Hand-over note, after the visit to a toy company

The customer sells toys through shops and online. They want a plush walking robot puppy for children from three years up. It must walk, nod its head, wag its tail, bark and sing, and respond to a voice and to stroking on head and back. They expect to take 100,000 a year.

What they need:
- It fits their shelf box: at most 240 mm long, 180 mm wide and 225 mm high, standing.
- At most 400 g, so that a small child can carry it.
- It walks at 40 mm/s or more on a hard indoor floor.
- Three hours of play on a charge. It charges from the 5 V USB-C lead that families already have.
- One push of less than 5 N starts or stops it, without turning it over.
- A pat of 20 N on the crown doesn't tip it over.
- Children will hold a leg while it runs, and bend the head by hand. Neither may break it.
- It must feel soft wherever a child hugs it. Loose fibre and fluff must not stop it.
- EN 71-1 and IEC 62115 apply. Anything small on the face has to stand a 90 N pull. The battery may be reached only with a tool, and the screw must stay with its cover.

We would build it in our own toy works. Like any firm in the trade, we have metal stamping, turning, sewing and cutting rooms, plastics moulding, wire and spring work, electronics assembly, printing and packing. Outside suppliers do die casting, forging, rubber, foam and plating, and sell us motors, batteries and fasteners.

The designer's answer:

The box and the 400 g set the scale. I aim for a puppy about 200 mm high, 155 mm over the ears and 210 mm from nose to tail, with a mass budget of 285 g. A big head on a small body looks right, but it brings the balance point forward, so heavy things go low and to the rear.

**One motor or six**

Four legs, a head and a tail could each have a micro servo. Six at 9 g weigh 54 g, and at some 100 mA each they empty a 700 mAh cell in 1.2 hours. The brief asks for three. One 130-size motor weighs 24 g and draws 0.12 A under load. I take the single motor and one crankshaft across the body, and accept that head and tail move only while the puppy walks.

The crank's load comes first. The pieces add up to 3.2 N. If half of that weight has to be pushed along at a friction of 0.5, a hind paw pushes with 0.8 N at 55 mm below its hip. Through a 16 mm arm and a 3.5 mm throw that is 0.8 × 55 / 16 × 3.5 = 9.6 mN m. Nodding and wagging add about 2, so I allow 12.

The motor gives 0.59 mN m at 2,900 rpm. Three spur stages, 10:34, 10:36 and 10:36, make 44.1 to 1. At 70 per cent efficiency the crank gets 0.59 × 44.1 × 0.7 = 18 mN m at 66 rpm. A worm would be shorter, but at some 35 per cent it leaves 9 mN m, which is too little. The gears are module 0.5, acetal running on nylon, in a closed case that keeps fluff out. Wheel teeth are thinned by 0.12 mm, because nylon swells.

**Legs that go forward**

Four legs that only swing would drag back as far as they push. So each foreleg is a bell crank: it hangs on a crank pin and slides along a sloping slot on a fixed 3 mm cross pin. The slot rises 6 in 15.5, so the 3.5 mm throw lifts the paw by 2.5 mm in all and swings it 12 degrees each way. The hind legs swing 13 degrees each way on a 4 mm hip pin, driven by a link from an eccentric a quarter turn from the crank pin. The two cranks stand half a turn apart, set by the flat on the shaft, so diagonal legs step together.

A hind stroke is 0.44 rad × 55 mm = 24 mm, and two steps a turn make 48 mm. I expect about 43 after slip, which gives 47 mm/s. The soles are soft TPE with a barrel tread centred close to the leg's pivot, so they roll as the leg swings.

**Hands that hold on**

When a child holds a paw, the stalled motor could push 3.5 × 44.1 × 0.7 = 108 mN m into the crank. A sprung dog clutch in the output gear lets go first. Its spring gives about 2 N/mm × 4.05 mm = 8 N at the crest of the 30 degree ramps. At 6.2 mm radius and with 15 degrees of friction angle, that is 50 mN m; dry, perhaps 65. Near the end of a stroke the crank's lever shortens: 65 / (3.5 × sin 28°) = 40 N on a link. Beyond that only 0.4 mm of stroke is left, or 1.4 mm at the paw, which sole and foam take up. I size the linkage for 40 N.

The head is driven both ways by a 2.1 mm eccentric and a rod on a 17.9 mm lever, which nods it 5.5 degrees forward and 8 back. With a stiff rod, a hand on the head would work straight against the crank. The rod is therefore an acetal bow, 6 mm wide and 3 mm thick at its crown. A steel pin stops the head at 7 degrees forward and 9.5 back, so a hand can bend the bow by at most 15 degrees × 17.9 mm = 4.7 mm. I estimate 12 N there. With the crown 19 mm off the line of pull, that is 12 × 19 / 9 = 25 MPa, about 40 per cent of acetal's yield. A bent wire takes the nod on to the tail lever and wags the tail 13 degrees one way and 20 the other. The tail's core is a coil spring, so it yields when grabbed.

**Shells, skin and face**

At this volume the hard plastic pieces are injection-moulded: ABS for shells, skull, legs, gearbox and belly plate, acetal and nylon for gears, cranks, links and the neck rod. Body and skull split down the middle, so the cross bores lie along the mould's pull. Shell and skull walls are 1.1 to 1.2 mm with 1 degree of draft, and 0.7 on ribs. Window edges lean 4 degrees, so that the mould's halves can shut on each other there. The crankshaft is cold-headed with its collar and flat, and cross pin and hip pin are headed too. Springs are coiled, the tail wire is bent, and foam pads and liners are die-cut. The plush is cut in panels, stretched to shape and sewn over wadding. Two non-woven liners shut the head's loose fibre off from the neck.

Eyes and nose have a 4 mm barbed stem, and a washer snaps on behind the plush. At 90 N the stem carries 90 / 12.6 = 7 MPa, and the barb bears on the washer's tongues at about 20 MPa.

**Power, touch and leads**

Two AA rechargeables would weigh about 52 g and give 2.4 V, under the motor's 3 V. A 14 g lithium polymer cell of 3.7 V and 700 mAh lies in the belly, well to the rear. The main board holds charger, motor driver, sound and touch inputs. Copper pads lie under the plush on crown and back; microphone and speaker sit in the left shell. The USB-C socket and a slide switch face down through the belly plate. A plush flap over 3 mm of foam covers the plate. It is glued along its left edge, and hook tape on the cell's cover grips the foam's loop facing and keeps it shut. The start button is on the chest, over a 1 N switch. Motor, cell, speaker, microphone, switch, hook tape, dowel pins, rings and screws are bought.

The main board goes into the left shell, so every plug on it but the cell's goes in before the right shell closes. The crown's lead passes beside the neck pivot with slack, and the port lead has a loop so that the belly plate can be plugged 40 mm from the body.

**Putting it together**

The gearbox is built first, then neck and tail with their wire. Both go into the left shell with the neck rod, the button and the main board. The right shell closes on five screws, two of which also clamp the gearbox. Links, cranks and legs go on from outside, then the belly plate, wadding and body plush, the cell, the belly flap, the paws and last the head. In service only the cell comes out, through its cover under the flap; anything else means opening seams or the glued hem.

**Check against the brief**

- Size: met, about 210 × 155 × 200 mm in a box of 240 × 180 × 225.
- Mass: met. The budget is 285 g; adding up the pieces comes nearer to 330 g, of the 400 allowed.
- Speed: 47 mm/s estimated, to be tested. It stays above 40 as long as a turn yields 37 mm.
- Three hours: 700 / 230 mA = 3.04 h, to be tested. There is no margin for an ageing cell, so before release it needs a larger cell, with a bay to suit, or a lower draw.
- USB-C charging: met for leads whose plug body is at most 6.5 × 12.35 mm; the opening in the belly plate is 7 × 13, so a thicker one doesn't go in until that is widened. Two 5.1 kΩ resistors on the port board, from the socket's CC pins to ground, let a lead with USB-C at both ends charge it too; without them such a lead gives no current.
- Start push: met for a push that ends at the click, at 1 N of the 5 allowed. With 3.2 N of weight and a friction of 0.5 it slides back at 1.6 N on the button; where the floor grips better, the forepaws lift at 3.2 × 49 / 73 = 2.1 N. With a 2.5 N switch a hand would have to steady the back; the 1 N switch clicks before the puppy slides. Pushed on harder after the click, it still slides or tips back. The customer has to say whether it must stand such a push up to 5 N; if so, the button must sit lower and the hind paws further back. Whether a hug sets it off too easily has to be tried.
- Pat: met on the middle of the touch pad, even with the head down, but missed further forward. The forepaws stand 15.5 mm ahead of the crank, the balance point about 26 mm behind it, so the weight holds with 3.2 × 41.5 = 133 N mm. A pat can press the head to its 7 degree stop, and the plush over the touch pad's middle then lies 18.8 mm ahead of the crank: 20 N × 3.3 mm = 66. It stands up to about 40 N there. But 20 N may land at most 133 / 20 = 6.7 mm ahead of the forepaws, so with the head down a pat more than 3.4 mm ahead of the pad's middle still tips it. That is why the head nods less forward than back: with 8 degrees forward and a stop at 9.5, the same spot would lie 23 mm ahead, and 20 N × 7.5 mm = 150 would tip it. To cure the miss further forward, the forepaws must stand further ahead or the head must nod less far forward and stop sooner.
- Held leg and forced head: to be tested. The clutch's slip torque depends on grease. For these loads only the bow's stress is worked out above; the linkage's at 40 N, and that of the neck lever and its stop pin under a hand, have to follow first.
- Walking, nodding, wagging, sound, voice and stroking: provided for; sensitivity through the plush to be tested.
- Softness: missed in places. Head, back and paws are padded, but the skull's rear corners and the legs can be felt through the plush. Belly plate and button would be bare plastic, so the plate has its padded flap, and the button cap a skin of the soles' TPE, 3.5 mm ahead of the hard rim round it. The skull's rear corners all but touch the plush, so it must be cut fuller there and over the legs' outer faces, with foam beneath. The foam's thickness has to be tried on a sample, with the legs swinging. The model below still lacks this fuller plush and its foam, and can't be released until it has them. Fluff: to be tested; the gears are enclosed, but the leg bearings have no seals.
- 90 N pull: to be tested; the stresses are low, the plush round the hole is the doubt.
- Battery access: met, one captive screw. The belly plate's own two screws aren't captive, but the glued hem holds the plate as well.
- EN 71-1 and IEC 62115 as a whole: to be tested.

Two more points stay open. Stopped at mid stroke, one forepaw hangs 2.4 mm up, and a pat rocks the puppy on to it. Unless the customer agrees to that, a sensor must be added that stops the crank with both forepaws down. And it has no obstacle sensor: it notices a wall only by the motor's current.

design.py (build123d, millimetres) builds the pieces and their assembly, and ends with product, the parts list, where each made piece names the folder of its shop programs. Its other words: bodies: what moves as one, the first standing still; joins: how the copies of a body hold; joints: a tree, each at 0 in the pose drawn; holds_by: the pair that keeps a setting, or hand, or load; flexible: thin and springy; stops: copies that meet at the end of a range; loops: pins that close a linkage; couples: gears, screws, belts and cables; followers: pushed along until they touch; cables: drawn only; order: each copy with the way it comes from, and how far; show: about six seconds of the product at work; along: threaded on before the wire is fixed; slings: cloth or cord fast to two bodies; in_place: wound, tied or threaded where it sits; yearly: how many are made in a year; spec: the ratings, loads, sizes and flows of such a product; drives: what moves each axis. Part 1 of 3:

FILE: design.py
"""Plush walking robot puppy. One motor walks four legs, nods the head and wags the tail.

The puppy looks toward -y, and its left is +x. Pieces that are moulded across the body are drawn in
side view: their x runs rearward, their y up and their z to the puppy's left (see side_view).
"""
import math
from bisect import bisect
from functools import cache, partial
from itertools import accumulate

from build123d import *


# ---- Plush. Rows are (station, x0, x1, from, to, fullness): along z they span y, along y they span z.
FUR = 1
HEAD = (
    (80, 0, 0, -8, -8, 2), (84, -22, 22, -32, 16, 2), (91, -36, 36, -44, 29, 2.1), (100, -44, 44, -50, 36, 2.2),
    (112, -49, 49, -53, 40, 2.2), (132, -50, 50, -55, 42, 2.2), (155, -50, 50, -57, 41, 2.2),
    (174, -47, 47, -52, 35, 2.1), (187, -38, 38, -43, 26, 2.1), (196, -23, 23, -30, 13, 2), (200, 0, 0, -9, -9, 2))
MUZZLE = (  # along y
    (-76, 0, 0, 110, 110, 2), (-74, -14, 14, 100, 120, 2), (-69, -25, 25, 91, 127, 2), (-61, -33, 33, 86, 130, 2),
    (-50, -38, 38, 84, 130, 2), (-37, -40, 40, 85, 128, 2), (-22, -28, 28, 91, 125, 2), (-14, 0, 0, 108, 108, 2))
EAR = (  # x runs outward from the head's upright axis
    (101, 62, 62, 0, 0, 2), (104, 53, 71, -13, 13, 2), (112, 49, 76, -21, 21, 2), (123, 50, 78, -24, 24, 2),
    (136, 50, 77, -24, 24, 2), (149, 50, 73, -22, 22, 2), (161, 49, 66, -19, 19, 2), (171, 47, 58, -13, 13, 2),
    (177, 49, 49, 0, 0, 2))
TORSO = (  # along y
    (-37, 0, 0, 68, 68, 2), (-35.5, -17, 17, 50, 85, 2), (-31, -29, 29, 39, 95, 2), (-22, -39, 39, 33, 102, 2),
    (-7, -44, 44, 31, 103, 2.3), (14, -45, 45, 32, 103, 2.8), (42, -46, 46, 32, 102, 3), (70, -47, 47, 32, 102, 3),
    (90, -44, 44, 34, 101, 3), (102, -35, 35, 41, 96, 2.6), (109, -19, 19, 54, 85, 2.2), (111, 0, 0, 70, 70, 2))
FORELEG = (  # from the ankle up to the shoulder
    (24, 9, 49, -31, 2, 2.6), (29, 9, 50, -35, 6, 2.6), (36, 6, 51, -35, 9, 2.6), (50, 7, 51, -34, 15, 2.8),
    (65, 10, 51, -32, 21, 2.7), (79, 10, 49, -26, 24, 2.3), (90, 12, 45, -19, 22, 2.1), (95, 17, 38, -11, 14, 2),
    (97, 26, 26, 1, 1, 2))
HINDLEG = (  # from the ankle up to the haunch
    (24, 25, 65, 59, 91, 2.3), (29, 24, 63, 55, 95, 2.2), (38, 20, 60, 52, 99, 2.2), (50, 18, 59, 47, 103, 2.2),
    (64, 18, 56, 45, 104, 2.2), (78, 18, 51, 49, 101, 2.1), (88, 21, 43, 59, 93, 2), (92, 31, 31, 76, 76, 2))
PAW_ROWS = {  # the fold at the ankle holds the cloth that the stride takes; toe and heel curve up clear of the floor
    "fore": ((2.5, 18, 39, -28, -2, 2), (4, 13.5, 43.5, -32.5, 2.5, 2), (6.5, 9, 48, -38, 6.5, 2.2), (9.5, 7, 50, -41, 8, 2.4),
             (13, 6.5, 50.5, -41.5, 8, 2.4), (19, 7, 50, -38, 6, 2.5), *FORELEG[:3]),
    "hind": ((2.5, 35, 56, 62, 88, 2), (4, 30.5, 60.5, 57.5, 92.5, 2), (6.5, 26.5, 65, 52, 96, 2.2), (9.5, 24.5, 67, 49.5, 97.5, 2.3),
             (13, 24, 68, 49, 98, 2.3), (19, 24, 67.5, 52, 96, 2.3), *HINDLEG[:3])}
NECK_FUR = ((84, -27, 27, -25, 30, 2.6), (98, -28, 28, -28, 32, 2.6), (112, -27, 27, -28, 29, 2.6))
TAIL = (
    (86, -22, 22, 66, 105, 2), (97, -15, 15, 75, 106, 2), (106, -11, 11, 86, 113, 2), (116, -12, 12, 93, 124, 2),
    (126, -11, 11, 102, 129, 2), (133, -7, 7, 111, 129, 2), (136, 0, 0, 122, 122, 2))
HEAD_Y = -8  # the head's upright axis
EAR_AHEAD, EAR_LEAN = 10, 9  # degrees: the ears hang ahead of that axis, and their seam leans in at the top
EAR_SEAM = (0, 56, 138)
THROAT, THROAT_TILT = (0, 0, 97), 14  # the head's hem rises toward the nape
FACE_SEAM = 8  # behind the throat point
HEM_Z, CUFF_Z, TOP_Z = 4, 29, 105  # the paws' hem, the seam round the legs, the seams at neck and tail
CHEST_SEAM, COLLAR_Y = -13, -38  # the seam over the shoulders, and the plush collar's edge round the button
EYE_D, EYE_HIGH, EYE_AT = 12.4, 4.4, (22, 133.5)
NOSE = ((0, -1.6, 4.6), (4, 1.8, 4.3), (-4, 1.8, 4.3))  # a rounded triangle, 16.6 by 12.3
NOSE_HIGH, NOSE_Z, NOSTRIL = 4.5, 114, (3.2, 0)
STEM_D, BARB_D, BARB_LAND, WASHER_D, WASHER_T = 4, 5, 0.8, 12, 5
MOUTH = ((0, 108), (0, 102.5), (6, 100), (13, 96.5))  # under the nose, the fork, and out to a corner
THREAD_D = 0.9
FILL = 0.2  # the fibre presses so far into the plush's backing
LINER_T, MUZZLE_LINER_Y, TAIL_FILL_Z = 0.5, -52, 107.5  # the non-woven that shuts in the head's fibre

CRANK, GUIDE, HIP, NECK = (0, 63), (-15.5, 57), (75, 55), (0, 103)
# A foreleg is a bell crank on the guide pin: the crank pin swings it 12 degrees each way, and slides it along its sloping
# slot, which lifts the paw 2.5 mm for the step forward. The hind leg's arm swings that leg 13 degrees each way.
THROW, ROCKER = 3.5, 16
LEG_HIGH, PAW_X = {"fore": 55.6, "hind": HIP[1]}, {"fore": 28.5, "hind": 45.7}
NOD_THROW, NOD_PHASE = 2.1, -13  # the head eccentric nods the head 5.5 degrees forward and 8 back
ROD_PEG, WIRE_EYE = (15.5, -9), (0, -25.5)  # on the neck lever
# A steel pin in a window of the lever stops the head 7 degrees forward, where a pat does not tip the puppy, and 9.5 back.
HEAD_STOP, STOP_ANGLES = (-13.5, 97), (-7, 9.5)
TAIL_AT, TAIL_LEAN, TAIL_ARM, TAIL_BEND = (86, 76), 10, 9.3, 30  # the tail wags 13 degrees one way and 20 the other

# ---- Gears: 10:34, 10:36 and 10:36, together 44.1 to 1. Teeth, dogs, slots and all bearings run in silicone grease.
MODULE, SHIFT, PINION, FIRST_WHEEL, WHEEL = 0.5, 0.35, 10, 34, 36
BACKLASH, PINION_DEDENDUM = 0.12, 1.4  # off the wheels' teeth, and in modules: both leave room for the nylon's swelling
GEAR_PLAY = 0.1  # on the diameter, in each bearing that sets a mesh
SECOND_AT = (CRANK[0] + MODULE * (PINION + WHEEL) / 2, CRANK[1])
FIRST_AT = (SECOND_AT[0] + MODULE * (PINION + WHEEL) / 2, CRANK[1])
MOTOR_AT = (FIRST_AT[0] + MODULE * (PINION + FIRST_WHEEL) / 2, CRANK[1])
MOTOR_X, FLOOR_X, SPLIT_X, LID_X = 1.5, 3.1, 13, 24.6  # motor face; the case's floor, its rim, the lid's ceiling
PINION_X, FIRST_X, SECOND_X, HUB_X = 4.4, 5.1, 8.1, 11.6  # where each gear begins
FIRST_L, SECOND_L, HUB_T, OUTPUT_T = 6.3, 9.7, 1.6, 3.5
GEAR_PIN, GEAR_PIN_L, GEAR_PIN_X = 2, 14, (2.5, 5.9)
PIN_SLOT = 0.2  # the lid's seat for the first gear's pin is a slot, so much longer each way along the line of the pins
CASE_R, CASE_WALL = 10.4, 1.2
CASE_SCREWS = ((-10.5, 73.7), (11, 48), (49, 66))
DOGS, DOG_HIGH, DOG_RAMP = 4, 0.8, 30  # ramps at radius 6.2 under 8 N: the clutch slips at 50 mN m, 65 when dry
JOURNAL, BUSH_T = 6, 1.2
MOULDED_JOURNAL = JOURNAL - 0.06  # bushes and clutch hub grow to size as they are pressed on the shaft
SHAFT_D, SHAFT_FLAT, SHAFT_L, GRIP = 3, 1, 66, 0.08  # the flat, from the axis, clocks each piece; the press of plastic on steel
COLLAR_D, COLLAR_X = 3.9, (FLOOR_X + 0.15 + BUSH_T, HUB_X)  # the case's bush and the clutch hub are pressed up to the collar
MOTOR_D, MOTOR_FLATS, MOTOR_L, MOTOR_BOSS, MOTOR_HOLES = 20.4, 15.4, 25.1, 6.15, 12.4  # the 130 frame

# ---- Mouldings. Outlines are circles (x, y, radius) with a band laid round them counter-clockwise.
DRAFT, LEAST, WALL, RIB, LEAD = 1, 0.7, 1.2, 1.1, 0.5  # LEAST: the draft of ribs, bores and bosses; LEAD: lead-in chamfers
CORNER, ROOT = 0.6, 0.4  # radii of the inside corners: between walls, and at the roots of ribs and bosses
GATE_ROOM = 0.7  # beside a gate, whose vestige stands up to 0.5 proud
SHUT_OFF = 4  # degrees: a window's edges lean so far, because the mould's halves shut on each other there
PILOT, CLEAR = 1.75, 2.5  # holes for the 2.2 tapping screws
BODY = ((-8, 47, 10), (85, 49, 12), (91, 87, 6), (-11, 87, 6), (-12.7, 57, 7))
BODY_HALF, BODY_EDGE, BODY_FLOOR, BODY_TOP = 30, 4, 37, 93
TURRET = ((-21, 61, 5), (21, 78, 8), (21, 103, 8), (-14, 103, 8), (-21, 86, 5))
TURRET_HALF, TURRET_EDGE = 14.5, 2.5
SKULL = ((-11, 136, 30), (6, 136, 30), (3, 162, 30), (-17, 162, 30))  # cut off flat at its floor
SKULL_HALF, SKULL_EDGE, SKULL_WALL, SKULL_FLOOR, SKULL_TOP = 41.5, 28, 1.1, 119, 192
EAR_SCREWS, PLAIN_SCREWS, TURRET_SCREW = ((21, 45), (30, 85)), ((75, 85), (85, 56)), (21.3, 104)  # the first two also clamp the gearbox
SKULL_SCREWS = ((-3, 127), (-6, 152))
FLOOR_WINDOW, POST_WINDOW = (58, 33, 20), (-10, 7.5)  # it leaves of the skull's floor a flange for the liner; the liner's own, along y
BOSS_D, SPIGOT_D, WELL_D = 7.6, 5, 5.2
SPEAKER_AT, SPEAKER_D, SPEAKER_T = (59, 70.5), 27, 6
MIC_AT, MIC_D, MIC_T = (9, 82), 6, 2.7
PAD_W, PAD_L, PAD_T, BACK_PAD_Y, CROWN_PAD_Y = 22, 24, 0.1, 54, -7

# ---- Legs and links, from the body's side outward
ECCENTRIC_X, ECCENTRIC_T, ECCENTRIC_D, DISC_T, CRANK_HUB, CRANK_PIN = 30.3, 2.4, 13.4, 2, 6.2, 5
LEG_X, LEG_T, CRANK_BOSS_X, LEG_RIM, LINK_T, LINK_W, LINK_RIM = 35, 1.5, 39.6, 1.3, 2.1, 8, 2
HUB_END, CROSS_PIN = {"fore": 43, "hind": 47}, {"fore": 3, "hind": 4}  # the legs' outer faces, and the pins through the body
PLAY, SNUG = 0.3, 0.15  # on the diameter: of the moulded bearings, and of what runs on a ground pin
RUB_Z, GUARD_Y, GUARD_Z = (44, 72), (14, 42), (55, 76)  # ribs on the shell: behind the foreleg, and along the side link
FOOT_HALF, FOOT_Z, FOOT_HIGH, FOOT_REACH = 7.5, 4, 10, 7
PAW_PAD, PAW_PAD_Z = (39, 41, 10), 8
SOLE, SOLE_T, TREAD_HALF = (12, 15), 5.5, 6  # half axes of its outline; the tread is flat across so far from its middle
SOLE_WEB, STUD_D, STUD_Z = 1.3, 4.6, 2.9  # the sole's screw bears on a stud of the foot, and squeezes the web by 15 %
LEVER_T, POST_HALF, NECK_PIN, NECK_PIN_L, NOD_D, ROD_PEG_D, ECCENTRIC_SEAT = 3, 9, 3, 26, 11.4, 5, 6
ROD_X, ROD_W, ROD_END = -8.5, 6, 0.9  # the neck rod's big end reaches to the gearbox
BOW_RISE, BOW_T, BOW_TIP, BOW_ROOT = 19, 3, 1.5, 1  # its bow is a crescent, with fillets where it meets the rings
BOW_FOOT = 4  # the crescent's lower tip lies so far beyond the big end's centre
WIRE_D, WIRE_BEND, WIRE_HOLE, WIRE_TAB = 1.2, 1.3, 1.6, 1.2  # a Z bend threads through a tab this thin
TAIL_SHAFT, TAIL_KNEE, TAIL_SHELF, TAIL_STUB_L = 5, 20, -7.8, 15
# Springs: wire, outside diameter, active coils, fitted length, free length
CLUTCH_SPRING = (0.7, 8.2, 2.5, 6.55, 9.8)
TAIL_SPRING = (0.9, 5.6, 20, 30, 30)  # it stands free, as the tail's core, and bends 0.4 mm under the wag's load

# ---- Button
BUTTON_Z, CAP, CAP_R, CAP_Y = 73, 17.4, 3.6, -41
CARRIER, CARRIER_R, CARRIER_Y = 20, 4.9, -39
FLANGE, FLANGE_Y, STOP_Y, BUTTON_BOARD_Y = 23.8, -24.3, -23.1, -21.1
CAP_FLANGE, CAP_FLANGE_T, SWITCH_T, SWITCH_HIGH = 20, 1, 3.5, 4.3
IDLE, CLICK = 0.3, 0.25  # the cap's idle stroke takes up the tolerances; the switch's travel
SKIN_T = 1.5  # the soft skin on the cap's face

# ---- Belly and boards
BELLY_Y, BELLY_W, BELLY_L, BELLY_R, BELLY_Z, COVER_T = 59.5, 36.6, 71, 4, 26.6, 1.2
BAY_HALF, BAY_Y, BAY_TOP, TONGUE = 15.6, (48.5, 93.7), 35.2, 1.1
COVER_LAP = 0.6  # the cover's front edge lies so far over the bay's wall
CELL, CELL_Y, CELL_Z = (30, 42, 6), 69.8, BELLY_Z + COVER_T  # a 603040 pouch cell
CELL_PAD, CELL_PAD_AT = (5, 36, 2), (12.3, CELL_Y)  # two foam strips, squeezed by 30 %; the cell's lead runs between them
FLAP_T, FLAP_HEM, TAPE, TAPE_AT = 4, 3, (16, 20, 1), (-6, 70)  # the padded flap under the belly, and the hook tape that shuts it
SCREW_ROW, BELLY_SCREW_X = 44.5, 12
SCREW_NECK, SCREW_THREAD, KEEPER = (1.5, 2), 5.5, (4, 1.7, 0.5)  # the cover's captive screw; its washer outside, inside, thick
HATCH = (-10, 10, 50, 76)  # over the cell: finger and thumb reach its plug through here
# Two hooks hold the plate's rear end: it goes in ahead of its place, and slides back until their toes lie on the shells' floor.
HOOK_X, HOOK_W, HOOK_Y, HOOK_T = 11, 6, 85, 2.4
TOE_L, TOE_T, TOE_Z = 2, 1.6, BODY_FLOOR + WALL + 0.6
HOOK_SLIDE = TOE_L + 0.3
PORT_Y, PORT_Z, PORT_SCREW_X, USB_X, SLIDE_X = 33, 33.9, 13.4, -6.3, 7  # the slide switch's knob stands 0.8 proud of the plate
MAIN_BOARD, MAIN_Y, MAIN_Z, RAIL_L = (56.8, 32, 1.6), 65, 45, 8
PORT_BOARD, BUTTON_BOARD = (32.6, 14.6, 1.2), (23.8, 23.8, 1.2)
# Sockets on the main board, as (x, y) from its middle; the cell's is on the underside, in the middle of the hatch.
# The others stand clear of the open left shell, which carries all the electrics, and are plugged before the right one closes.
SOCKETS = {"cell": (0, -2), "port": (-9, -11.5), "motor": (-18, -11.5), "microphone": (-23.5, 3.5), "speaker": (-17, 3.5),
           "button": (-10.5, 3.5), "touch": (-4, 3.5)}
PORT_SOCKET, BUTTON_SOCKET = (1, 0), (2, -7)  # the button's is a side-entry JST SH that opens to the right, clear of the neck rod


# ---- Shapes that the pieces share
def band(wheels, grow=0):
    """The face inside a band laid round circles (x, y, radius)."""
    wheels = [(Vector(x, y), r + grow) for x, y, r in wheels]
    pairs = list(zip(wheels, wheels[1:] + wheels[:1]))
    turns = [math.atan2((q - p).Y, (q - p).X) - math.acos((r - s) / (q - p).length) for (p, r), (q, s) in pairs]
    edges = []
    for k, ((p, r), (q, s)) in enumerate(pairs):
        wrap = (turns[k] - turns[k - 1]) % math.tau
        ways = [Vector(math.cos(a), math.sin(a)) for a in (turns[k] - wrap, turns[k] - wrap / 2, turns[k])]
        edges += [Edge.make_three_point_arc(*(p + way * r for way in ways)), Edge.make_line(p + ways[2] * r, q + ways[2] * s)]
    return Face(Wire(edges))


def oblong(x0, x1, y0, y1, r=0.4):
    """The four corner circles of a rounded rectangle."""
    return (x0 + r, y0 + r, r), (x1 - r, y0 + r, r), (x1 - r, y1 - r, r), (x0 + r, y1 - r, r)


def square(size, r):
    return oblong(-size / 2, size / 2, -size / 2, size / 2, r)


def prism(wheels, z0, z1, draft=DRAFT, grow=0):
    """An outline at z0, drawn to z1. It narrows on the way, or widens if the draft is negative."""
    high = abs(z1 - z0)
    if draft < 0:
        return prism(wheels, z1, z0, -draft, grow - high * math.tan(math.radians(draft)))
    face = band(wheels, grow)
    solid = Solid.extrude_taper(face, (0, 0, high), draft) if draft else Solid.extrude(face, (0, 0, high))
    return Pos(0, 0, z0) * (solid if z1 > z0 else solid.mirror(Plane.XY))


def peg(at, d, z0, z1, draft=0):
    """A round boss or hole that is d across at z0, with draft as for a prism."""
    high, base = abs(z1 - z0), Plane((at[0], at[1], z0), x_dir=(1, 0, 0), z_dir=(0, 0, z1 - z0))
    if not draft:
        return Solid.make_cylinder(d / 2, high, base)
    return Solid.make_cone(d / 2, d / 2 - high * math.tan(math.radians(draft)), high, base)


def pilot(at, mouth, end):
    return peg(at, PILOT, mouth, end, LEAST)


def cut(*solids):
    for solid in solids:
        add(solid, mode=Mode.SUBTRACT)


def rooted(builder, solid, r=ROOT, between=(-200, 200)):
    """A wall, rib or boss, with a fillet where it meets what is there, between two heights."""
    add(solid)
    fillet(builder.edges(Select.NEW).filter_by_position(Axis.Z, *between, inclusive=(False, False)), r)


def eased(core, mouth, r=CORNER):
    """The cores of pockets that open at the height mouth, rounded at their floors and in their corners."""
    return [solid.fillet(r, solid.edges() - solid.edges().filter_by_position(Axis.Z, mouth - 0.001, mouth + 0.001))
            for solid in core.solids()]


def turned(*points):
    """A profile of (radius, z), revolved."""
    with BuildSketch(Plane.XZ) as profile:
        Polygon(*points, align=None)
    revolve(profile.sketch, Axis.Z)


def lead_in(at, d, z, way, size=LEAD):
    """The chamfer at the mouth of a hole that runs from z the given way."""
    return peg(at, d + 2 * size, z, z + way * size, 45)


def flatted(z0, z1, turn=0, grow=0):
    """The crankshaft's section, with its flat toward turn."""
    return peg(O, SHAFT_D + grow, z0, z1) - Rot(0, 0, turn) * span(x0=SHAFT_FLAT + grow / 2)


def shaft_bore(z0, z1, turn=0, lead=LEAD):
    """The press seat on the crankshaft, with a lead-in at z0."""
    way, mouth = math.copysign(1, z1 - z0), SHAFT_FLAT - GRIP / 2 + lead
    cut(flatted(z0, z1, turn, -GRIP), lead_in(O, SHAFT_D - GRIP, z0, way, lead) - Rot(0, 0, turn) * span(x0=mouth))
    ramp = Rot(0, 0, turn) * Pos(mouth, 0, z0) * Rot(0, -way * 45, 0) * span(-lead, 0, -1, 1, *sorted((0, way * 2 * lead)))
    cut(ramp)


def slope(way):
    return math.degrees(math.atan2(way.Y, way.X))


def polar(r, degrees):
    return Vector(r * math.cos(math.radians(degrees)), r * math.sin(math.radians(degrees)))


def side_view(at=(0, 0), x=0, turn=0, side=1):
    """The place of a piece that is drawn in side view; side -1 turns it over, to face the right."""
    return Plane.YZ.location * Pos(at[0], at[1], x) * Rot(0, 0, turn) * Rot(0 if side > 0 else 180, 0, 0)


def handed(part, side):
    return part if side > 0 else mirror(part, Plane.XY)


O = (0, 0)
TAIL_PLACE = Pos(0, *TAIL_AT) * Rot(-TAIL_LEAN, 0, 0)
TAIL_STUB = Pos(0, 0, TAIL_KNEE) * Rot(-TAIL_BEND, 0, 0)
NOD_AT = Vector(CRANK) + polar(NOD_THROW, NOD_PHASE)
ROD = Vector(NECK) + Vector(ROD_PEG) - NOD_AT
LINK_END = (HIP[0], HIP[1] + ROCKER)
CRANK_TURN = slope(Vector(LINK_END) - Vector(CRANK))
FORE_EYE = Vector(CRANK) - Vector(GUIDE)  # from the middle of a foreleg's slot


def crank_pin(side):
    return tuple(Vector(CRANK) - polar(side * THROW, CRANK_TURN))[:2]


def link_eye(side):
    return tuple(Vector(CRANK) + polar(side * THROW, CRANK_TURN + 90))[:2]


def link_run(side):
    return Vector(LINK_END) - Vector(link_eye(side))


def leg_place(kind, side):
    if kind == "hind":
        return side_view(HIP)
    return side_view(crank_pin(side), turn=slope(Vector(crank_pin(side)) - Vector(GUIDE)) - slope(FORE_EYE)) * Pos(-FORE_EYE)


def paw_place(kind, side):
    """Under the middle of a paw, on its tread."""
    return leg_place(kind, side) * side_view((0, LEG_HIGH[kind])).inverse() * Pos(side * PAW_X[kind], 0, 0)


def paw_lift(kind, side):
    return round(paw_place(kind, side).position.Z - paw_place(kind, 1).position.Z, 1)


# ---- Plush
def cushion(rows, inset=0, along="z", pitch=5.5):
    """A padded shape lofted through rows, less inset all round. A row without width closes that end in a dome."""
    keys = [(s, (x0 + x1) / 2, (b0 + b1) / 2, n, (x1 - x0) / 2, (b1 - b0) / 2) for s, x0, x1, b0, b1, n in rows]
    steps = [math.hypot(q[0] - p[0], (q[4] + q[5] - p[4] - p[5]) / 2) for p, q in zip(keys, keys[1:])]
    rates = [[(v - u) / h for u, v in zip(p, q)] for p, q, h in zip(keys, keys[1:], steps)]
    slopes = [[(u * k + v * h) / (h + k) for u, v in zip(p, q)] for p, q, h, k in zip(rates, rates[1:], steps, steps[1:])]
    first, last = (rates[i] if keys[i][4] else [0, 0, 0, 0, *rates[i][4:]] for i in (0, -1))
    slopes, run = [first, *slopes, last], [0, *accumulate(steps)]

    def spot(t, turn):
        k = min(max(bisect(run, t) - 1, 0), len(steps) - 1)
        h, f = steps[k], (t - run[k]) / steps[k]
        s, x, b, n, wide, deep = (
            (1 + 2 * f) * (1 - f) ** 2 * u + f * (1 - f) ** 2 * h * p + f * f * (3 - 2 * f) * v + f * f * (f - 1) * h * q
            for u, v, p, q in zip(keys[k], keys[k + 1], slopes[k], slopes[k + 1]))
        full = (abs(math.cos(turn)) ** n + abs(math.sin(turn)) ** n) ** (-1 / n)
        return Vector(x + wide * full * math.cos(turn), b + deep * full * math.sin(turn), s)

    def inner(t, turn):
        out = (spot(t, turn + 0.01) - spot(t, turn - 0.01)).cross(spot(t + 0.3, turn) - spot(t - 0.3, turn))
        return spot(t, turn) - out.normalized() * inset

    count, rings = max(round(run[-1] / pitch), 8), []
    for i in range(count + 1):
        ring = [inner(1 + (run[-1] - 2) * i / count, (k + 5.5) * math.tau / 24) for k in range(24)]
        if i in (0, count):
            level = sum(p.Z for p in ring) / len(ring)
            ring = [Vector(p.X, p.Y, level) for p in ring]
        ring = ring if along == "z" else [Vector(p.X, p.Z, p.Y) for p in ring]
        rings.append(Wire([Edge.make_spline(ring, periodic=True, parameters=list(range(25)))]))
    return Solid.make_loft(rings)


def span(x0=-200, x1=200, y0=-200, y1=200, z0=-200, z1=250):
    """The room between planes."""
    return Solid.make_box(x1 - x0, y1 - y0, z1 - z0, Plane((x0, y0, z0)))


@cache
def head_form(inset):
    with BuildPart() as form:
        add(cushion(HEAD, inset))
        add(cushion(MUZZLE, inset, "y"))
    return form.part


@cache
def ear_form(inset):
    return cushion(EAR, inset)


@cache
def leg_form(rows, side, inset):
    form = cushion(rows, inset)
    return form if side > 0 else form.mirror(Plane.YZ)


@cache
def paw_form(kind, side, inset):
    lift, ankle = paw_lift(kind, side), FORELEG[0][0]
    rows = [(z + lift * min(max(2 - 2 * z / ankle, 0), 1), *rest) for z, *rest in PAW_ROWS[kind]]
    form = cushion(rows, inset, pitch=3)
    return form if side > 0 else form.mirror(Plane.YZ)


@cache
def tail_form(inset):
    return cushion(TAIL, inset)


@cache
def torso_form(inset):
    return cushion(TORSO, inset, "y")


@cache
def body_form(inset):
    """Torso with shoulders, haunches, neck, tail root, and the collars round the belly plate and the button."""
    grow = 2 * (FUR - inset)
    with BuildPart() as form:
        add(torso_form(inset))
        for rows in (FORELEG, HINDLEG):
            for side in (1, -1):
                add(leg_form(rows, side, inset))
        add(cushion(NECK_FUR, inset))
        add(tail_form(inset))
        add(prism(around_belly(FUR - inset), CUFF_Z - 8, CUFF_Z + 2, 0))
        add(prism(around_belly(FUR - inset), CUFF_Z + 2, CUFF_Z + 14, -20))
        with BuildSketch(Plane.XZ.offset(20)):
            with Locations((0, BUTTON_Z)):
                RectangleRounded(CARRIER + grow, CARRIER + grow, CARRIER_R + grow / 2)
        extrude(amount=25)
    return form.part


def panel(form, room):
    """The plush over a form, between its seams."""
    with BuildPart() as cloth:
        add(form(0))
        add(room, mode=Mode.INTERSECT)
        add(form(FUR), mode=Mode.SUBTRACT)
    return cloth.part


THROAT_PLACE = Pos(THROAT) * Rot(THROAT_TILT, 0, 0)
EAR_PLACE = Pos(EAR_SEAM[1], 0, EAR_SEAM[2]) * Rot(0, -EAR_LEAN, 0)


def make_face_panel():
    with BuildPart() as face:
        add(panel(head_form, THROAT_PLACE * span(y1=FACE_SEAM, z0=0)))
        cut(*(place * peg(O, STEM_D, 2, -3) for place in face_places()))
    return face.part


def make_nape_panel():
    return panel(head_form, THROAT_PLACE * span(y0=FACE_SEAM, z0=0))


def make_throat_panel():
    """A closed ring from the head's hem to the neck, sewn all round at both edges; drawn in the hem's plane."""
    hem = Face.make_rect(300, 300, Plane(THROAT_PLACE))
    with BuildPart() as throat:
        with BuildSketch():
            add(THROAT_PLACE.inverse() * (head_form(FUR) & hem))
            add(THROAT_PLACE.inverse() * (body_form(0) & hem), mode=Mode.SUBTRACT)
        extrude(amount=FUR)
    return throat.part


LINER_PLACE = Pos(0, 0, SKULL_FLOOR - LINER_T)
MUZZLE_LINER_PLACE = Pos(0, MUZZLE_LINER_Y + LINER_T, 0) * Rot(90, 0, 0)


def head_section(place):
    return place.inverse() * (head_form(FUR - FILL) & Face.make_rect(500, 500, Plane(place)))


def make_head_liner():
    """The floor of the fibre's pocket. It is sewn round the inside of the head and glued under the skull."""
    with BuildPart() as liner:
        with BuildSketch():
            add(head_section(LINER_PLACE))
            with Locations((0, MUZZLE_LINER_Y)):
                Rectangle(200, 100, align=(Align.CENTER, Align.MAX), mode=Mode.SUBTRACT)
            add(band(oblong(-POST_HALF - 0.5, POST_HALF + 0.5, *POST_WINDOW, 0.6)), mode=Mode.SUBTRACT)
        extrude(amount=LINER_T)
    return liner.part


def make_muzzle_liner():
    """It shuts the pocket behind the muzzle, from the head liner down to the chin."""
    with BuildPart() as liner:
        with BuildSketch():
            add(head_section(MUZZLE_LINER_PLACE))
            with Locations((0, SKULL_FLOOR - LINER_T)):
                Rectangle(200, 100, align=(Align.CENTER, Align.MIN), mode=Mode.SUBTRACT)
        extrude(amount=LINER_T)
    return liner.part


def make_outer_ear_panel():
    return panel(ear_form, EAR_PLACE * span(x0=0))


def make_inner_ear_panel():
    return panel(ear_form, EAR_PLACE * span(x1=0))


def make_chest_panel():
    return panel(body_form, span(y0=COLLAR_Y, y1=CHEST_SEAM, z0=CUFF_Z, z1=TOP_Z))


@cache
def make_left_flank_panel():
    return panel(body_form, span(x0=0, y0=CHEST_SEAM, z0=CUFF_Z, z1=TOP_Z))


def make_right_flank_panel():
    return mirror(make_left_flank_panel(), Plane.YZ)


def sleeve(kind, side):
    return panel(partial(paw_form, kind, side), span(z0=HEM_Z + paw_lift(kind, side), z1=CUFF_Z))


def make_left_fore_sleeve():
    return sleeve("fore", 1)


def make_right_fore_sleeve():
    return sleeve("fore", -1)


def make_left_hind_sleeve():
    return sleeve("hind", 1)


def make_right_hind_sleeve():
    return sleeve("hind", -1)


def make_tail_sleeve():
    return panel(tail_form, span(z0=TOP_Z))


def on_face(x, z):
    """The place on the face that is seen at x, z from ahead; its z points out of the plush, its y up."""
    point, out = min(head_form(0).solid().find_intersection_points(Axis((x, -100, z), (0, 1, 0))), key=lambda hit: hit[0].Y)
    out = out if out.Y < 0 else -out
    return Plane(point, x_dir=Vector(0, 0, 1).cross(out), z_dir=out).location


WASHER_Z = -FUR - WASHER_T + 0.1  # the washer's back; its flange pinches the plush
BARB_Z = WASHER_Z - 0.05


def barbed_stem():
    """It passes through the plush, and the washer snaps on behind."""
    turned((0, 0), (STEM_D / 2, 0), (STEM_D / 2, BARB_Z), (BARB_D / 2, BARB_Z), (BARB_D / 2, BARB_Z - BARB_LAND),
           (STEM_D / 2 - 0.2, BARB_Z - 2.2), (0, BARB_Z - 2.2))


def make_eye():
    rise = EYE_HIGH - 0.8  # above a low rim
    ball = (EYE_D ** 2 / 4 + rise ** 2) / (2 * rise)
    with BuildPart() as eye:
        with BuildSketch(Plane.XZ):
            with Locations((0, EYE_HIGH - ball)):
                Circle(ball)
            Rectangle(EYE_D / 2, EYE_D, align=Align.MIN, mode=Mode.INTERSECT)
        revolve(axis=Axis.Z)
        barbed_stem()
    return eye.part


def make_nose():
    with BuildPart() as nose:
        add(prism(NOSE, 0, NOSE_HIGH, 3))
        fillet(nose.edges().group_by(Axis.Z)[-1], 3.6)
        with Locations(*((side * NOSTRIL[0], NOSTRIL[1], NOSE_HIGH + 0.7) for side in (1, -1))):
            Sphere(1.9, mode=Mode.SUBTRACT)
        cut(prism(oblong(-0.3, 0.3, -7, -1, 0.25), NOSE_HIGH - 0.9, NOSE_HIGH + 1, -10))  # the crease down the middle
        barbed_stem()
        for at in ((-3, 4.2), (3, 4.2), (0, -4.4)):  # spikes bite into the plush and keep it from turning
            add(peg(at, 1.6, 0, -0.6, 35))
    return nose.part


def washer_funnel():
    return peg(O, STEM_D + 0.1, 0, BARB_LAND) + peg(O, STEM_D + 0.1, BARB_LAND, WASHER_T, -12)


def make_safety_washer():
    """A flange behind the plush, and a cone of six tongues that spring over the barb."""
    with BuildPart() as washer:
        add(peg(O, WASHER_D, WASHER_T - 1.5, WASHER_T))
        add(peg(O, STEM_D + 1.7, 0, WASHER_T, -12))
        cut(washer_funnel())
        with BuildSketch():
            for turn in (0, 60, 120):
                SlotOverall(STEM_D + 4, 0.7, rotation=turn)
        extrude(amount=WASHER_T, mode=Mode.SUBTRACT)
    return washer.part


def make_mouth_thread():
    def stitch(a, b):
        return [on_face(a[0] + (b[0] - a[0]) * f, a[1] + (b[1] - a[1]) * f).position for f in (0, 0.5, 1)]

    corners = [[on_face(side * x, z).position for x, z in MOUTH[1:]] for side in (1, -1)]
    with BuildPart() as mouth:
        with Locations(corners[0][0]):
            Sphere(THREAD_D * 0.8)
        for points in (stitch(*MOUTH[:2]), *corners):
            path = Edge.make_three_point_arc(*points)
            with BuildSketch(Plane(path @ 0, z_dir=path % 0)):
                Circle(THREAD_D / 2)
            sweep(path=path)
    return mouth.part


def make_head_filling():
    with BuildPart() as filling:
        add(head_form(FUR - FILL))
        cut(span(y0=MUZZLE_LINER_Y, z1=SKULL_FLOOR), span(-30, 30, -32, 27, z1=SKULL_FLOOR + 1))
        cut(side_view() * skull_form(0), side_view() * skull_form(0).mirror(Plane.XY))
        cut(span(-PAD_W / 2, PAD_W / 2, CROWN_PAD_Y - PAD_L / 2, CROWN_PAD_Y + PAD_L / 2 + 8, SKULL_TOP - 4, SKULL_TOP + 2))
        cut(*(place * peg(O, WASHER_D + 1, 1, BARB_Z - 2.5) for place in face_places()))
    return filling.part


def make_back_wadding():
    with BuildPart() as wadding:
        add(torso_form(FUR - FILL))
        add(span(-BODY_HALF, BODY_HALF, 41, 72, BODY_TOP + PAD_T), mode=Mode.INTERSECT)
    return wadding.part


def make_chest_wadding():
    with BuildPart() as wadding:
        add(body_form(FUR - FILL))
        add(span(-BODY_HALF, BODY_HALF, y1=-23, z0=CUFF_Z + 6, z1=BUTTON_Z + 5), mode=Mode.INTERSECT)
        cut(span(-TURRET_HALF, TURRET_HALF, -26, 0, 55), span(-12, 12, z0=BUTTON_Z - 12))
    return wadding.part


@cache
def make_left_flank_wadding():
    """It pads shoulder, flank and haunch. It lies on the guard ribs, clear of the linkage, and the legs swing in pockets."""
    with BuildPart() as wadding:
        add(body_form(FUR - FILL))
        add(span(x0=LEG_X - 0.2, z0=CUFF_Z + 8, z1=BODY_TOP - 4), mode=Mode.INTERSECT)
        cut(span(0, LEG_X + 0.3, GUIDE[0], HIP[0], GUARD_Z[0] + RIB, GUARD_Z[1] - RIB),
            span(0, HUB_END["fore"] + 3, y1=CRANK[0] + 11, z1=77),
            span(0, HUB_END["hind"] + 3, HIP[0] - 13, HIP[0] + 13, z1=GUARD_Z[1] + 2))
    return wadding.part


def make_right_flank_wadding():
    return mirror(make_left_flank_wadding(), Plane.YZ)


def make_paw_pad():
    """A C of foam round foot and shank, which gives the paw its shape."""
    with BuildPart() as pad:
        with BuildSketch():
            RectangleRounded(*PAW_PAD[:2], 18)
            add(band(oblong(-FOOT_REACH, 40, FILL - FOOT_HALF, FOOT_HALF - FILL, 1)), mode=Mode.SUBTRACT)
        extrude(amount=PAW_PAD[2])
    return pad.part


def make_tail_filling():
    """Wadding, rolled round the spring."""
    with BuildPart() as filling:
        add(tail_form(FUR - FILL))
        add(span(z0=TAIL_FILL_Z), mode=Mode.INTERSECT)
        cut(TAIL_PLACE * TAIL_STUB * peg(O, TAIL_SPRING[1] - 2 * FILL, 0, TAIL_SPRING[3] + 3))
    return filling.part


@cache
def face_places():
    return [on_face(*EYE_AT), on_face(-EYE_AT[0], EYE_AT[1]), on_face(0, NOSE_Z)]


# ---- Body and skull
def tub(wheels, half, edge, inset):
    with BuildPart() as form:
        add(prism(wheels, 0, half - inset, grow=-inset))
        fillet(form.edges().group_by(Axis.Z)[-1], edge - inset)
    return form.part


@cache
def shell_form(inset):
    with BuildPart() as form:
        add(tub(BODY, BODY_HALF, BODY_EDGE, inset))
        rooted(form, tub(TURRET, TURRET_HALF, TURRET_EDGE, inset), CORNER + inset, (1, BODY_HALF))
    return form.part


@cache
def skull_form(inset):
    """It follows the head under about 7 mm of fibre. Its floor is a little thicker than its wall."""
    with BuildPart() as form:
        add(tub(SKULL, SKULL_HALF, SKULL_EDGE, inset))
        add(prism(oblong(-60, 60, SKULL_FLOOR + 1.3 * inset, SKULL_TOP + 10), 0, SKULL_HALF + 1, LEAST), mode=Mode.INTERSECT)
    return form.part


def screw_well(at, half, side, face):
    """Cored from outside: for the screw's head on the right, against sink marks on the left."""
    return peg(at, WELL_D, 9 if side > 0 else face + 2.7, half + 1, -DRAFT)


def screw_seat(at, half, side, face, across):
    """In a boss. The left one has a spigot that reaches across into the right one's socket."""
    cut(screw_well(at, half, side, face))
    if side > 0:
        add(peg(at, SPIGOT_D, face, -across - 1 + LEAD, LEAST))
        add(peg(at, SPIGOT_D - 0.2, -across - 1 + LEAD, -across - 1, 45))
        cut(pilot(at, -across - 1, 7.6 - across))
    else:
        cut(peg(at, SPIGOT_D + 0.2, face, face + 1.2), lead_in(at, SPIGOT_D + 0.2, face, 1), peg(at, CLEAR, face, face + 3))


def shell_screws(side):
    """Each as its place, the half width of the shell there, and the height of its boss's face."""
    return [*((at, BODY_HALF, FLOOR_X if side > 0 and at in EAR_SCREWS else 0) for at in EAR_SCREWS + PLAIN_SCREWS),
            (TURRET_SCREW, TURRET_HALF, 0)]


def belly_pilot():
    """In side view, the upright hole for a screw of the belly plate."""
    return side_view().inverse() * peg((BELLY_SCREW_X, SCREW_ROW), PILOT, BODY_FLOOR - 30, BODY_FLOOR + 6.5)


def belly_boss_well():
    """It cores that screw's boss from outside."""
    return prism(oblong(SCREW_ROW - 1, SCREW_ROW + 1, BODY_FLOOR + 2.4, BODY_FLOOR + 6.7, 0.6), BELLY_SCREW_X + 4, BODY_HALF + 1, -LEAST)


def shell_windows():
    """For the neck, the button, the port board, the cell's plug, the belly plate's hooks and the touch pad's lead.
    Each widens toward the rim."""
    button, lead = CARRIER / 2 + 0.25, BACK_PAD_Y - PAD_L / 2
    return [prism(outline, high, 0, -SHUT_OFF) for outline, high in (
        (oblong(NECK[0] - 10.3, NECK[0] + 8.8, NECK[1] + 5, NECK[1] + 10), POST_HALF + 0.5),
        (oblong(FLANGE_Y - 4, FLANGE_Y, BUTTON_Z - button, BUTTON_Z + button), button + 0.1),
        (oblong(PORT_Y - 7, PORT_Y + 7.3, BODY_FLOOR - 2, BODY_FLOOR + 3), 17),
        (oblong(*HATCH[2:], BODY_FLOOR - 2, BODY_FLOOR + 3), -HATCH[0]),
        (oblong(HATCH[3] - 0.5, HOOK_Y, BODY_FLOOR - 1, BODY_FLOOR + 2), HOOK_X + HOOK_W / 2 + 0.6),
        (oblong(lead - 6, lead, BODY_TOP - 3, BODY_TOP + 2), 1.5))]


@cache
def body_shell(side):
    inside, turret = BODY_HALF - WALL, TURRET_HALF - WALL
    sunk, core = BODY_HALF - WALL / 2, shell_form(WALL / 2)  # ribs and bosses end in the middle of the wall
    tail = side_view().inverse() * TAIL_PLACE
    shelf = [Vector(TAIL_AT) + polar(TAIL_SHELF, 90 - TAIL_LEAN) + polar(reach, -TAIL_LEAN) for reach in (-5, 14)]
    board_y = MAIN_Y - MAIN_BOARD[1] / 2 - 0.2, MAIN_Y + MAIN_BOARD[1] / 2 + 0.2
    slot = oblong(*board_y, MAIN_Z - 0.1, MAIN_Z + MAIN_BOARD[2] + 0.1, 0.2)
    groove = FLANGE_Y - 0.15, BUTTON_BOARD_Y + BUTTON_BOARD[2] + 0.15
    stack = BUTTON_Z - FLANGE / 2 - 0.2, BUTTON_Z + FLANGE / 2 + 0.2
    with BuildPart() as shell:
        add(shell_form(0))
        # ribs: the foreleg leans on one when it is pushed sideways, and two keep the wadding off the side link
        rooted(shell, prism(oblong(GUIDE[0] + 0.3, GUIDE[0] + 1.5, *RUB_Z), LEG_X - 0.2, inside - 1, -LEAST))
        for z in GUARD_Z:
            rooted(shell, prism(oblong(*GUARD_Y, z - RIB / 2, z + RIB / 2), LEG_X - 0.2, sunk, -LEAST))
        cut(shell_form(WALL))
        for at, half, face in shell_screws(side):
            rooted(shell, peg(at, BOSS_D, face, half - WALL / 2, -DRAFT), CORNER)
        # boss for the belly plate
        boss = oblong(SCREW_ROW - 2.3, SCREW_ROW + 2.3, BODY_FLOOR - 1, BODY_FLOOR + 8, 1)
        rooted(shell, prism(boss, BELLY_SCREW_X - 3, sunk, -LEAST) & core)
        # bearing of the crank, seats of the cross pins, the neck pin and the head's stop pin
        rooted(shell, peg(CRANK, CRANK_HUB + 3.4, inside - 1.7, sunk))
        cut(peg(CRANK, CRANK_HUB + PLAY, inside - 2, BODY_HALF), lead_in(CRANK, CRANK_HUB + PLAY, BODY_HALF, -1, 0.3))
        add(peg(GUIDE, 6.4, LEG_X - 0.2, inside - 2))
        rooted(shell, peg(HIP, 7, inside - 4, sunk, -DRAFT))
        for at, d, first, last in ((GUIDE, CROSS_PIN["fore"] + SNUG, inside - 2, LEG_X - 0.2), (HIP, CROSS_PIN["hind"] + SNUG, inside - 4, BODY_HALF)):
            cut(peg(at, d, first - 1, LEG_X), lead_in(at, d, first, 1), lead_in(at, d, last, -1))
        for at in (NECK, HEAD_STOP):
            rooted(shell, peg(at, 6.4, POST_HALF + 0.2, turret + WALL / 2, -DRAFT))
            cut(peg(at, NECK_PIN + 0.1, POST_HALF, NECK_PIN_L / 2 + 0.2), lead_in(at, NECK_PIN + 0.1, POST_HALF + 0.2, 1))
        # channel for the button and its board, and rails with flared mouths for the main board
        add(prism(oblong(FLANGE_Y - 1, BUTTON_BOARD_Y + BUTTON_BOARD[2] + 1.5, stack[0] - RIB, stack[1] + RIB), 10.4, TURRET_HALF, 0) & core)
        cut(span(*groove, *stack, 0, FLANGE / 2 + 0.2), prism(oblong(*groove, *stack, 0.2), 10.7, 10.3, -45))
        for y0, y1 in ((SCREW_ROW + 2, board_y[0] + 1.3), (board_y[1] - 1.3, board_y[1] + 1.6)):
            add(prism(oblong(y0, y1, MAIN_Z - 1.8, MAIN_Z + MAIN_BOARD[2] + 1.8), inside - RAIL_L, inside, -LEAST))
        cut(prism(slot, inside, inside - RAIL_L, -LEAST), prism(slot, inside - RAIL_L + 1.8, inside - RAIL_L - 0.2, -33))
        # bearings of the tail lever, in a shelf and in the back
        rooted(shell, prism([(*tuple(end)[:2], 0.65) for end in shelf], 0, sunk, -LEAST) & core, between=(1, BODY_HALF))
        cut(tail * peg(O, TAIL_SHAFT + PLAY, -12, 22))
        cut(belly_boss_well())
        cut(belly_pilot())
        cut(*shell_windows())
        for at, half, face in shell_screws(side):
            screw_seat(at, half, side, face, 0)
        if side > 0:  # seats and sound holes of speaker and microphone
            for at, d in ((SPEAKER_AT, SPEAKER_D), (MIC_AT, MIC_D)):
                rooted(shell, peg(at, d + 2.5, inside - 2.5, sunk))
                cut(peg(at, d + 0.2, inside - 3, inside), lead_in(at, d + 0.2, inside - 2.5, 1, 0.3))
            with Locations((*SPEAKER_AT, BODY_HALF)):
                with PolarLocations(4.5, 6):
                    Hole(1.25, WALL)
                with PolarLocations(9, 12):
                    Hole(1.25, WALL)
            with Locations((*MIC_AT, BODY_HALF)):
                Hole(1, WALL)
    return shell.part


def make_left_body_shell():
    return body_shell(1)


def make_right_body_shell():
    return handed(body_shell(-1), -1)


def crown_slot():
    """The touch pad's lead goes in behind the pad."""
    edge = CROWN_PAD_Y + PAD_L / 2
    return prism(oblong(edge, edge + 6, SKULL_TOP - 3.5, SKULL_TOP + 2), 1.5, 0, -SHUT_OFF)


def floor_window():
    """It opens the skull's floor, and widens toward the rim."""
    wide, high, r = FLOOR_WINDOW
    with BuildPart() as window:
        with BuildSketch(Plane.XZ.offset(3 - SKULL_FLOOR)) as arch:
            with Locations(((SKULL[0][0] + SKULL[1][0]) / 2, 0)):
                Trapezoid(wide, high, 90 - SHUT_OFF, align=(Align.CENTER, Align.MIN))
            fillet(arch.vertices().group_by(Axis.Y)[-1], r)
        extrude(amount=-6)
        add(prism(oblong(-60, 60, SKULL_FLOOR - 0.2, SKULL_FLOOR + 5), high + 1, 0, -SHUT_OFF), mode=Mode.INTERSECT)
    return window.part


@cache
def skull_half(side):
    room, core = skull_form(SKULL_WALL), skull_form(SKULL_WALL / 2)
    floor = room.faces().sort_by(Axis.Y)[0]
    with BuildPart() as skull:
        add(skull_form(0))
        cut(room.fillet(CORNER, floor.edges().filter_by_position(Axis.Z, 1, SKULL_HALF)))
        for at in SKULL_SCREWS:
            rooted(skull, peg(at, BOSS_D, LEVER_T / 2, SKULL_HALF, -DRAFT) & core, CORNER)
        for y, z in SKULL_SCREWS:  # a rib from brow to nape through each boss
            rooted(skull, prism(oblong(y - 50, y + 50, z - RIB / 2, z + RIB / 2), SKULL_HALF - 11, SKULL_HALF, -LEAST) & core)
        for at in SKULL_SCREWS:
            screw_seat(at, SKULL_HALF, side, LEVER_T / 2, LEVER_T / 2)
        cut(floor_window(), crown_slot())
    return skull.part


def make_left_skull():
    return skull_half(1)


def make_right_skull():
    return handed(skull_half(-1), -1)


def make_touch_pad():
    with BuildPart() as pad:
        with BuildSketch():
            RectangleRounded(PAD_W, PAD_L, 3)
        extrude(amount=PAD_T)
    return pad.part


# ---- Gearbox
CASE = ((*CRANK, CASE_R), (*MOTOR_AT, CASE_R))
MOTOR_SCREWS = [(MOTOR_AT[0], MOTOR_AT[1] + way * MOTOR_HOLES / 2) for way in (1, -1)]


def case_arm(at, r):
    """An ear that reaches from the gearbox's wall out to a screw."""
    root = Vector(min(max(at[0], CRANK[0]), MOTOR_AT[0]), CRANK[1])
    root += (Vector(at) - root).normalized() * (CASE_R - 1)
    return (root.X, root.Y, r), (*at, r)


def make_gearbox_case():
    with BuildPart() as case:
        add(prism(CASE, MOTOR_X, SPLIT_X, LEAST, CASE_WALL + 0.1))
        for at in EAR_SCREWS:
            rooted(case, prism(case_arm(at, BOSS_D / 2 + 0.4), MOTOR_X, FLOOR_X, 0), CORNER, (MOTOR_X + 0.1, SPLIT_X))
            add(peg(at, BOSS_D, 0, MOTOR_X))
            cut(peg(at, SPIGOT_D + 0.2, 0, FLOOR_X))
        for at in CASE_SCREWS:
            for post in (prism(case_arm(at, 0.7), MOTOR_X, SPLIT_X, LEAST), peg(at, 4.6, SPLIT_X + 1, MOTOR_X, -LEAST)):
                rooted(case, post, between=(MOTOR_X + 0.1, SPLIT_X - 0.1))
            cut(pilot(at, SPLIT_X + 1, MOTOR_X + 5), peg(at, 2.4, MOTOR_X, MOTOR_X + 3.8, DRAFT))
        cut(*eased(prism(CASE, SPLIT_X, FLOOR_X, LEAST), SPLIT_X))
        for at, top, pin in zip((FIRST_AT, SECOND_AT), (FIRST_X, SECOND_X), GEAR_PIN_X):
            rooted(case, peg(at, 4.2, top - 0.15, FLOOR_X - 0.5, -DRAFT))
            cut(peg(at, GEAR_PIN - 0.015, pin, top))
        cut(peg(SECOND_AT, 1.8, MOTOR_X, GEAR_PIN_X[1] - 1.3, DRAFT))  # it cores the taller boss from outside
        cut(peg(CRANK, JOURNAL + GEAR_PLAY, MOTOR_X, FLOOR_X), peg(MOTOR_AT, MOTOR_BOSS + SNUG, MOTOR_X, FLOOR_X))
        cut(*(peg(at, 2.3, MOTOR_X, FLOOR_X) for at in MOTOR_SCREWS))
    return case.part


def lid_room():
    return prism(CASE, SPLIT_X, LID_X, LEAST)


def lid_wells():
    """They core the pins' bosses from outside."""
    return [peg(at, 1.8, pin + GEAR_PIN_L + 1.3, LID_X + CASE_WALL, -DRAFT) for at, pin in zip((FIRST_AT, SECOND_AT), GEAR_PIN_X)]


def pin_slot(d, z0, z1, draft):
    return prism([(FIRST_AT[0] + way * PIN_SLOT, FIRST_AT[1], d / 2) for way in (-1, 1)], z0, z1, draft)

def make_gearbox_lid():
    """The second gear's pin locates it; the first gear's pin, in a slot, clocks it."""
    with BuildPart() as lid:
        add(prism(CASE, SPLIT_X, LID_X + CASE_WALL, LEAST, CASE_WALL))
        fillet(lid.edges().group_by(Axis.Z)[-1], CORNER + CASE_WALL)
        for at in CASE_SCREWS:
            rooted(lid, prism(case_arm(at, 3.5), SPLIT_X, SPLIT_X + 2.6, 0), CORNER, (SPLIT_X + 0.1, LID_X))
            cut(peg(at, 4.8, SPLIT_X, SPLIT_X + 1), peg(at, CLEAR, SPLIT_X, SPLIT_X + 3))
        cut(*eased(lid_room(), SPLIT_X))
        for seat, top, pin in zip((pin_slot, partial(peg, SECOND_AT)), (FIRST_X + FIRST_L, SECOND_X + SECOND_L), GEAR_PIN_X):
            rooted(lid, seat(4.1, top + 0.15, LID_X + 0.5, -LEAST))
            cut(seat(GEAR_PIN + 0.02, pin + GEAR_PIN_L + 0.15, top, -LEAST))
        cut(peg(CRANK, JOURNAL + GEAR_PLAY, LID_X, LID_X + CASE_WALL), *lid_wells())
    return lid.part


def teeth(count, z0, z1):
    """Involute teeth of 20 degrees. Pinions are shifted out and have a gap on the x axis. Wheels are shifted in, and their
    teeth are long and thinned: the last mesh keeps a contact ratio over 1.1 when all the bearings' play opens it, by 0.17."""
    shift, start, addendum, dedendum, thinned = (
        (SHIFT, 180 / count, 0.95, PINION_DEDENDUM, 0) if count == PINION else (-SHIFT, 0, 1.1, 1.25, BACKLASH))
    pitch, angle = MODULE * count / 2, math.radians(20)
    base, root, tip = pitch * math.cos(angle), pitch + MODULE * (shift - dedendum), pitch + MODULE * (shift + addendum)

    def half(r):
        roll = math.acos(base / max(r, base))
        thick = math.pi / 2 + 2 * shift * math.tan(angle) - thinned / MODULE
        return math.degrees(thick / count + math.tan(angle) - angle - math.tan(roll) + roll)

    edges = []
    for k in range(count):
        middle, radii = start + 360 * k / count, (root, base, (base + tip) / 2, tip)
        up, down = ([polar(r, middle + way * half(r)) for r in radii] for way in (-1, 1))
        edges += [Edge.make_line(*up[:2]), Edge.make_three_point_arc(*up[1:]), Edge.make_line(up[3], down[3]),
                  Edge.make_three_point_arc(*down[:0:-1]), Edge.make_line(down[1], down[0]),
                  Edge.make_line(down[0], polar(root, middle + 360 / count - half(root)))]
    extrude(Pos(0, 0, z0) * Face(Wire(edges)), amount=z1 - z0, dir=(0, 0, 1))


def make_motor_pinion():
    with BuildPart() as pinion:
        teeth(PINION, 0, 4)
        cut(peg(O, 1.96, 0, 4), peg(O, 2.5, 0, 0.4, 45))  # a light press, so that it does not split; the knurl holds it
    return pinion.part


def compound_gear(wheel, face, length):
    with BuildPart() as gear:
        teeth(wheel, 0, face)
        teeth(PINION, face, length)
        cut(peg(O, GEAR_PIN + GEAR_PLAY, 0, length), peg(O, GEAR_PIN + 0.7, 0, 0.4, 45))
    return gear.part


def make_first_gear():
    return compound_gear(FIRST_WHEEL, 2.5, FIRST_L)


def make_second_gear():
    return compound_gear(WHEEL, 3, SECOND_L)


def dogs(z, r0, r1, mode):
    run = DOG_HIGH / math.tan(math.radians(DOG_RAMP))
    for k in range(DOGS):
        turn = 360 * k / DOGS
        with BuildSketch(Plane(polar(r0, turn), x_dir=polar(1, turn + 90), z_dir=polar(1, turn))) as dog:
            Polygon((-run - 0.3, z), (run + 0.3, z), (0.3, z + DOG_HIGH), (-0.3, z + DOG_HIGH), align=None)
        extrude(dog.sketch, amount=r1 - r0, mode=mode)


def make_output_gear():
    with BuildPart() as gear:
        teeth(WHEEL, 0, OUTPUT_T)
        cut(peg(O, JOURNAL + GEAR_PLAY, 0, OUTPUT_T))
        dogs(0, 2.5, 6.5, Mode.SUBTRACT)
        with BuildSketch(Plane.XY.offset(OUTPUT_T)):  # cored between the spring's seat and the rim
            Circle(7)
            Circle(4.5, mode=Mode.SUBTRACT)
        extrude(amount=-1.7, mode=Mode.SUBTRACT)
    return gear.part


def make_clutch_hub():
    length = LID_X - 0.15 - BUSH_T - HUB_X
    with BuildPart() as hub:
        add(peg(O, 13, 0, HUB_T))
        add(peg(O, MOULDED_JOURNAL, HUB_T, length, LEAST))
        dogs(HUB_T, 2.5, 6.2, Mode.ADD)
        shaft_bore(0, 6, lead=0.2)
        cut(peg(O, SHAFT_D + 0.3, 6, length, -DRAFT))
    return hub.part


def make_shaft_bush():
    with BuildPart() as bush:
        turned((0, 0), (4.5, 0), (4.5, BUSH_T), (MOULDED_JOURNAL / 2, BUSH_T), (MOULDED_JOURNAL / 2, BUSH_T + 1.3),
               (MOULDED_JOURNAL / 2 - 0.3, BUSH_T + 1.6), (0, BUSH_T + 1.6))
        shaft_bore(0, BUSH_T + 1.6, lead=0.2)
    return bush.part


def make_crankshaft():
    r, end = SHAFT_D / 2, SHAFT_L / 2
    with BuildPart() as shaft:
        turned((0, -end), (r - 0.3, -end), (r, 0.6 - end), (r, COLLAR_X[0]), (COLLAR_D / 2, COLLAR_X[0]), (COLLAR_D / 2, COLLAR_X[1]),
               (r, COLLAR_X[1]), (r, end - 0.6), (r - 0.3, end), (0, end))
        cut(span(x0=SHAFT_FLAT))
    return shaft.part


# ---- Legs
@cache
def crank(side):
    """The pin carries the foreleg; the eccentric, a quarter turn on, carries the link to the hind leg. The flat in the bore
    sets left and right crank half a turn apart, and the shaft's end is its stop."""
    pin, centre, disc, top = (THROW, 0), (0, -THROW), ECCENTRIC_T + DISC_T, CRANK_BOSS_X + PLAY - ECCENTRIC_X
    with BuildPart() as part:
        add(peg(O, CRANK_HUB, -3.6, 0))
        chamfer(part.edges().sort_by(Axis.Z)[0], 0.4)
        add(peg(centre, ECCENTRIC_D, 0, ECCENTRIC_T))
        add(prism(((*centre, ECCENTRIC_D / 2 + 1), (*pin, 3.8)), ECCENTRIC_T, disc, 0))
        add(peg(pin, CRANK_PIN, disc, top, LEAST))
        chamfer(part.edges().sort_by(Axis.Z)[-1], 0.3)
        cut(peg((0, -7), 3.8, 0, ECCENTRIC_T), *(peg((way * 4.1, -4), 2.6, 0, ECCENTRIC_T) for way in (1, -1)))
        cut(pilot(pin, top, top - 5.6))
        shaft_bore(-3.6, SHAFT_L / 2 - ECCENTRIC_X, -crank_turn(side), 0.4)
    return part.part


def crank_turn(side):
    return CRANK_TURN + 90 + side * 90


def make_left_crank():
    return crank(1)


def make_right_crank():
    return handed(crank(-1), -1)


LINK_X = ECCENTRIC_X + (ECCENTRIC_T - LINK_T) / 2  # the link's inner face


def make_side_link():
    """A channel, so that it does not buckle when a paw is held. Its pin passes through the leg, and a screw keeps it there."""
    end, high, top = (link_run(1).length, 0), LEG_X - 0.2 - LINK_X, CRANK_BOSS_X + PLAY - LINK_X
    with BuildPart() as link:
        add(peg(O, ECCENTRIC_D + PLAY + 3.6, 0, LINK_T))
        add(prism(((0, 0, LINK_W / 2), (*end, LINK_W / 2)), 0, LINK_T, 0))
        add(prism(((11 + LINK_W / 2, 0, LINK_W / 2), (*end, LINK_W / 2)), LINK_T, high, 0))
        cut(prism([(x, 0, LINK_W / 2 - LINK_RIM) for x in (11 + LINK_W / 2, end[0] - 6)], 1.5, high, -LEAST))
        add(peg(end, CRANK_PIN, high, top, LEAST))
        chamfer(link.edges().sort_by(Axis.Z)[-1], 0.3)
        cut(peg(O, ECCENTRIC_D + PLAY, 0, LINK_T), lead_in(O, ECCENTRIC_D + PLAY, LINK_T, -1, 0.3))
        cut(peg(end, LINK_W - 2 * LINK_RIM, 0, 2.3), pilot(end, top, top - 5.6))
    return link.part


FOOT_TIP = {"fore": PAW_X["fore"] - FOOT_REACH, "hind": PAW_X["hind"] + FOOT_REACH}


def upright(kind, d, z0, z1):
    """In a leg's side view, a round under the middle of its paw."""
    return side_view((0, LEG_HIGH[kind])).inverse() * peg((PAW_X[kind], 0), d, z0, z1)


def foot_pilot(kind):
    return upright(kind, PILOT, -30, STUD_Z + 5.6)


def leg_outline(kind, low, r, head):
    """From an ankle with corners of radius r, low above the foot's underside, up round the circles of a head."""
    return *oblong(0.4 - FOOT_HALF, FOOT_HALF - 0.4, FOOT_Z - LEG_HIGH[kind] + low, 0, r)[:2], *head
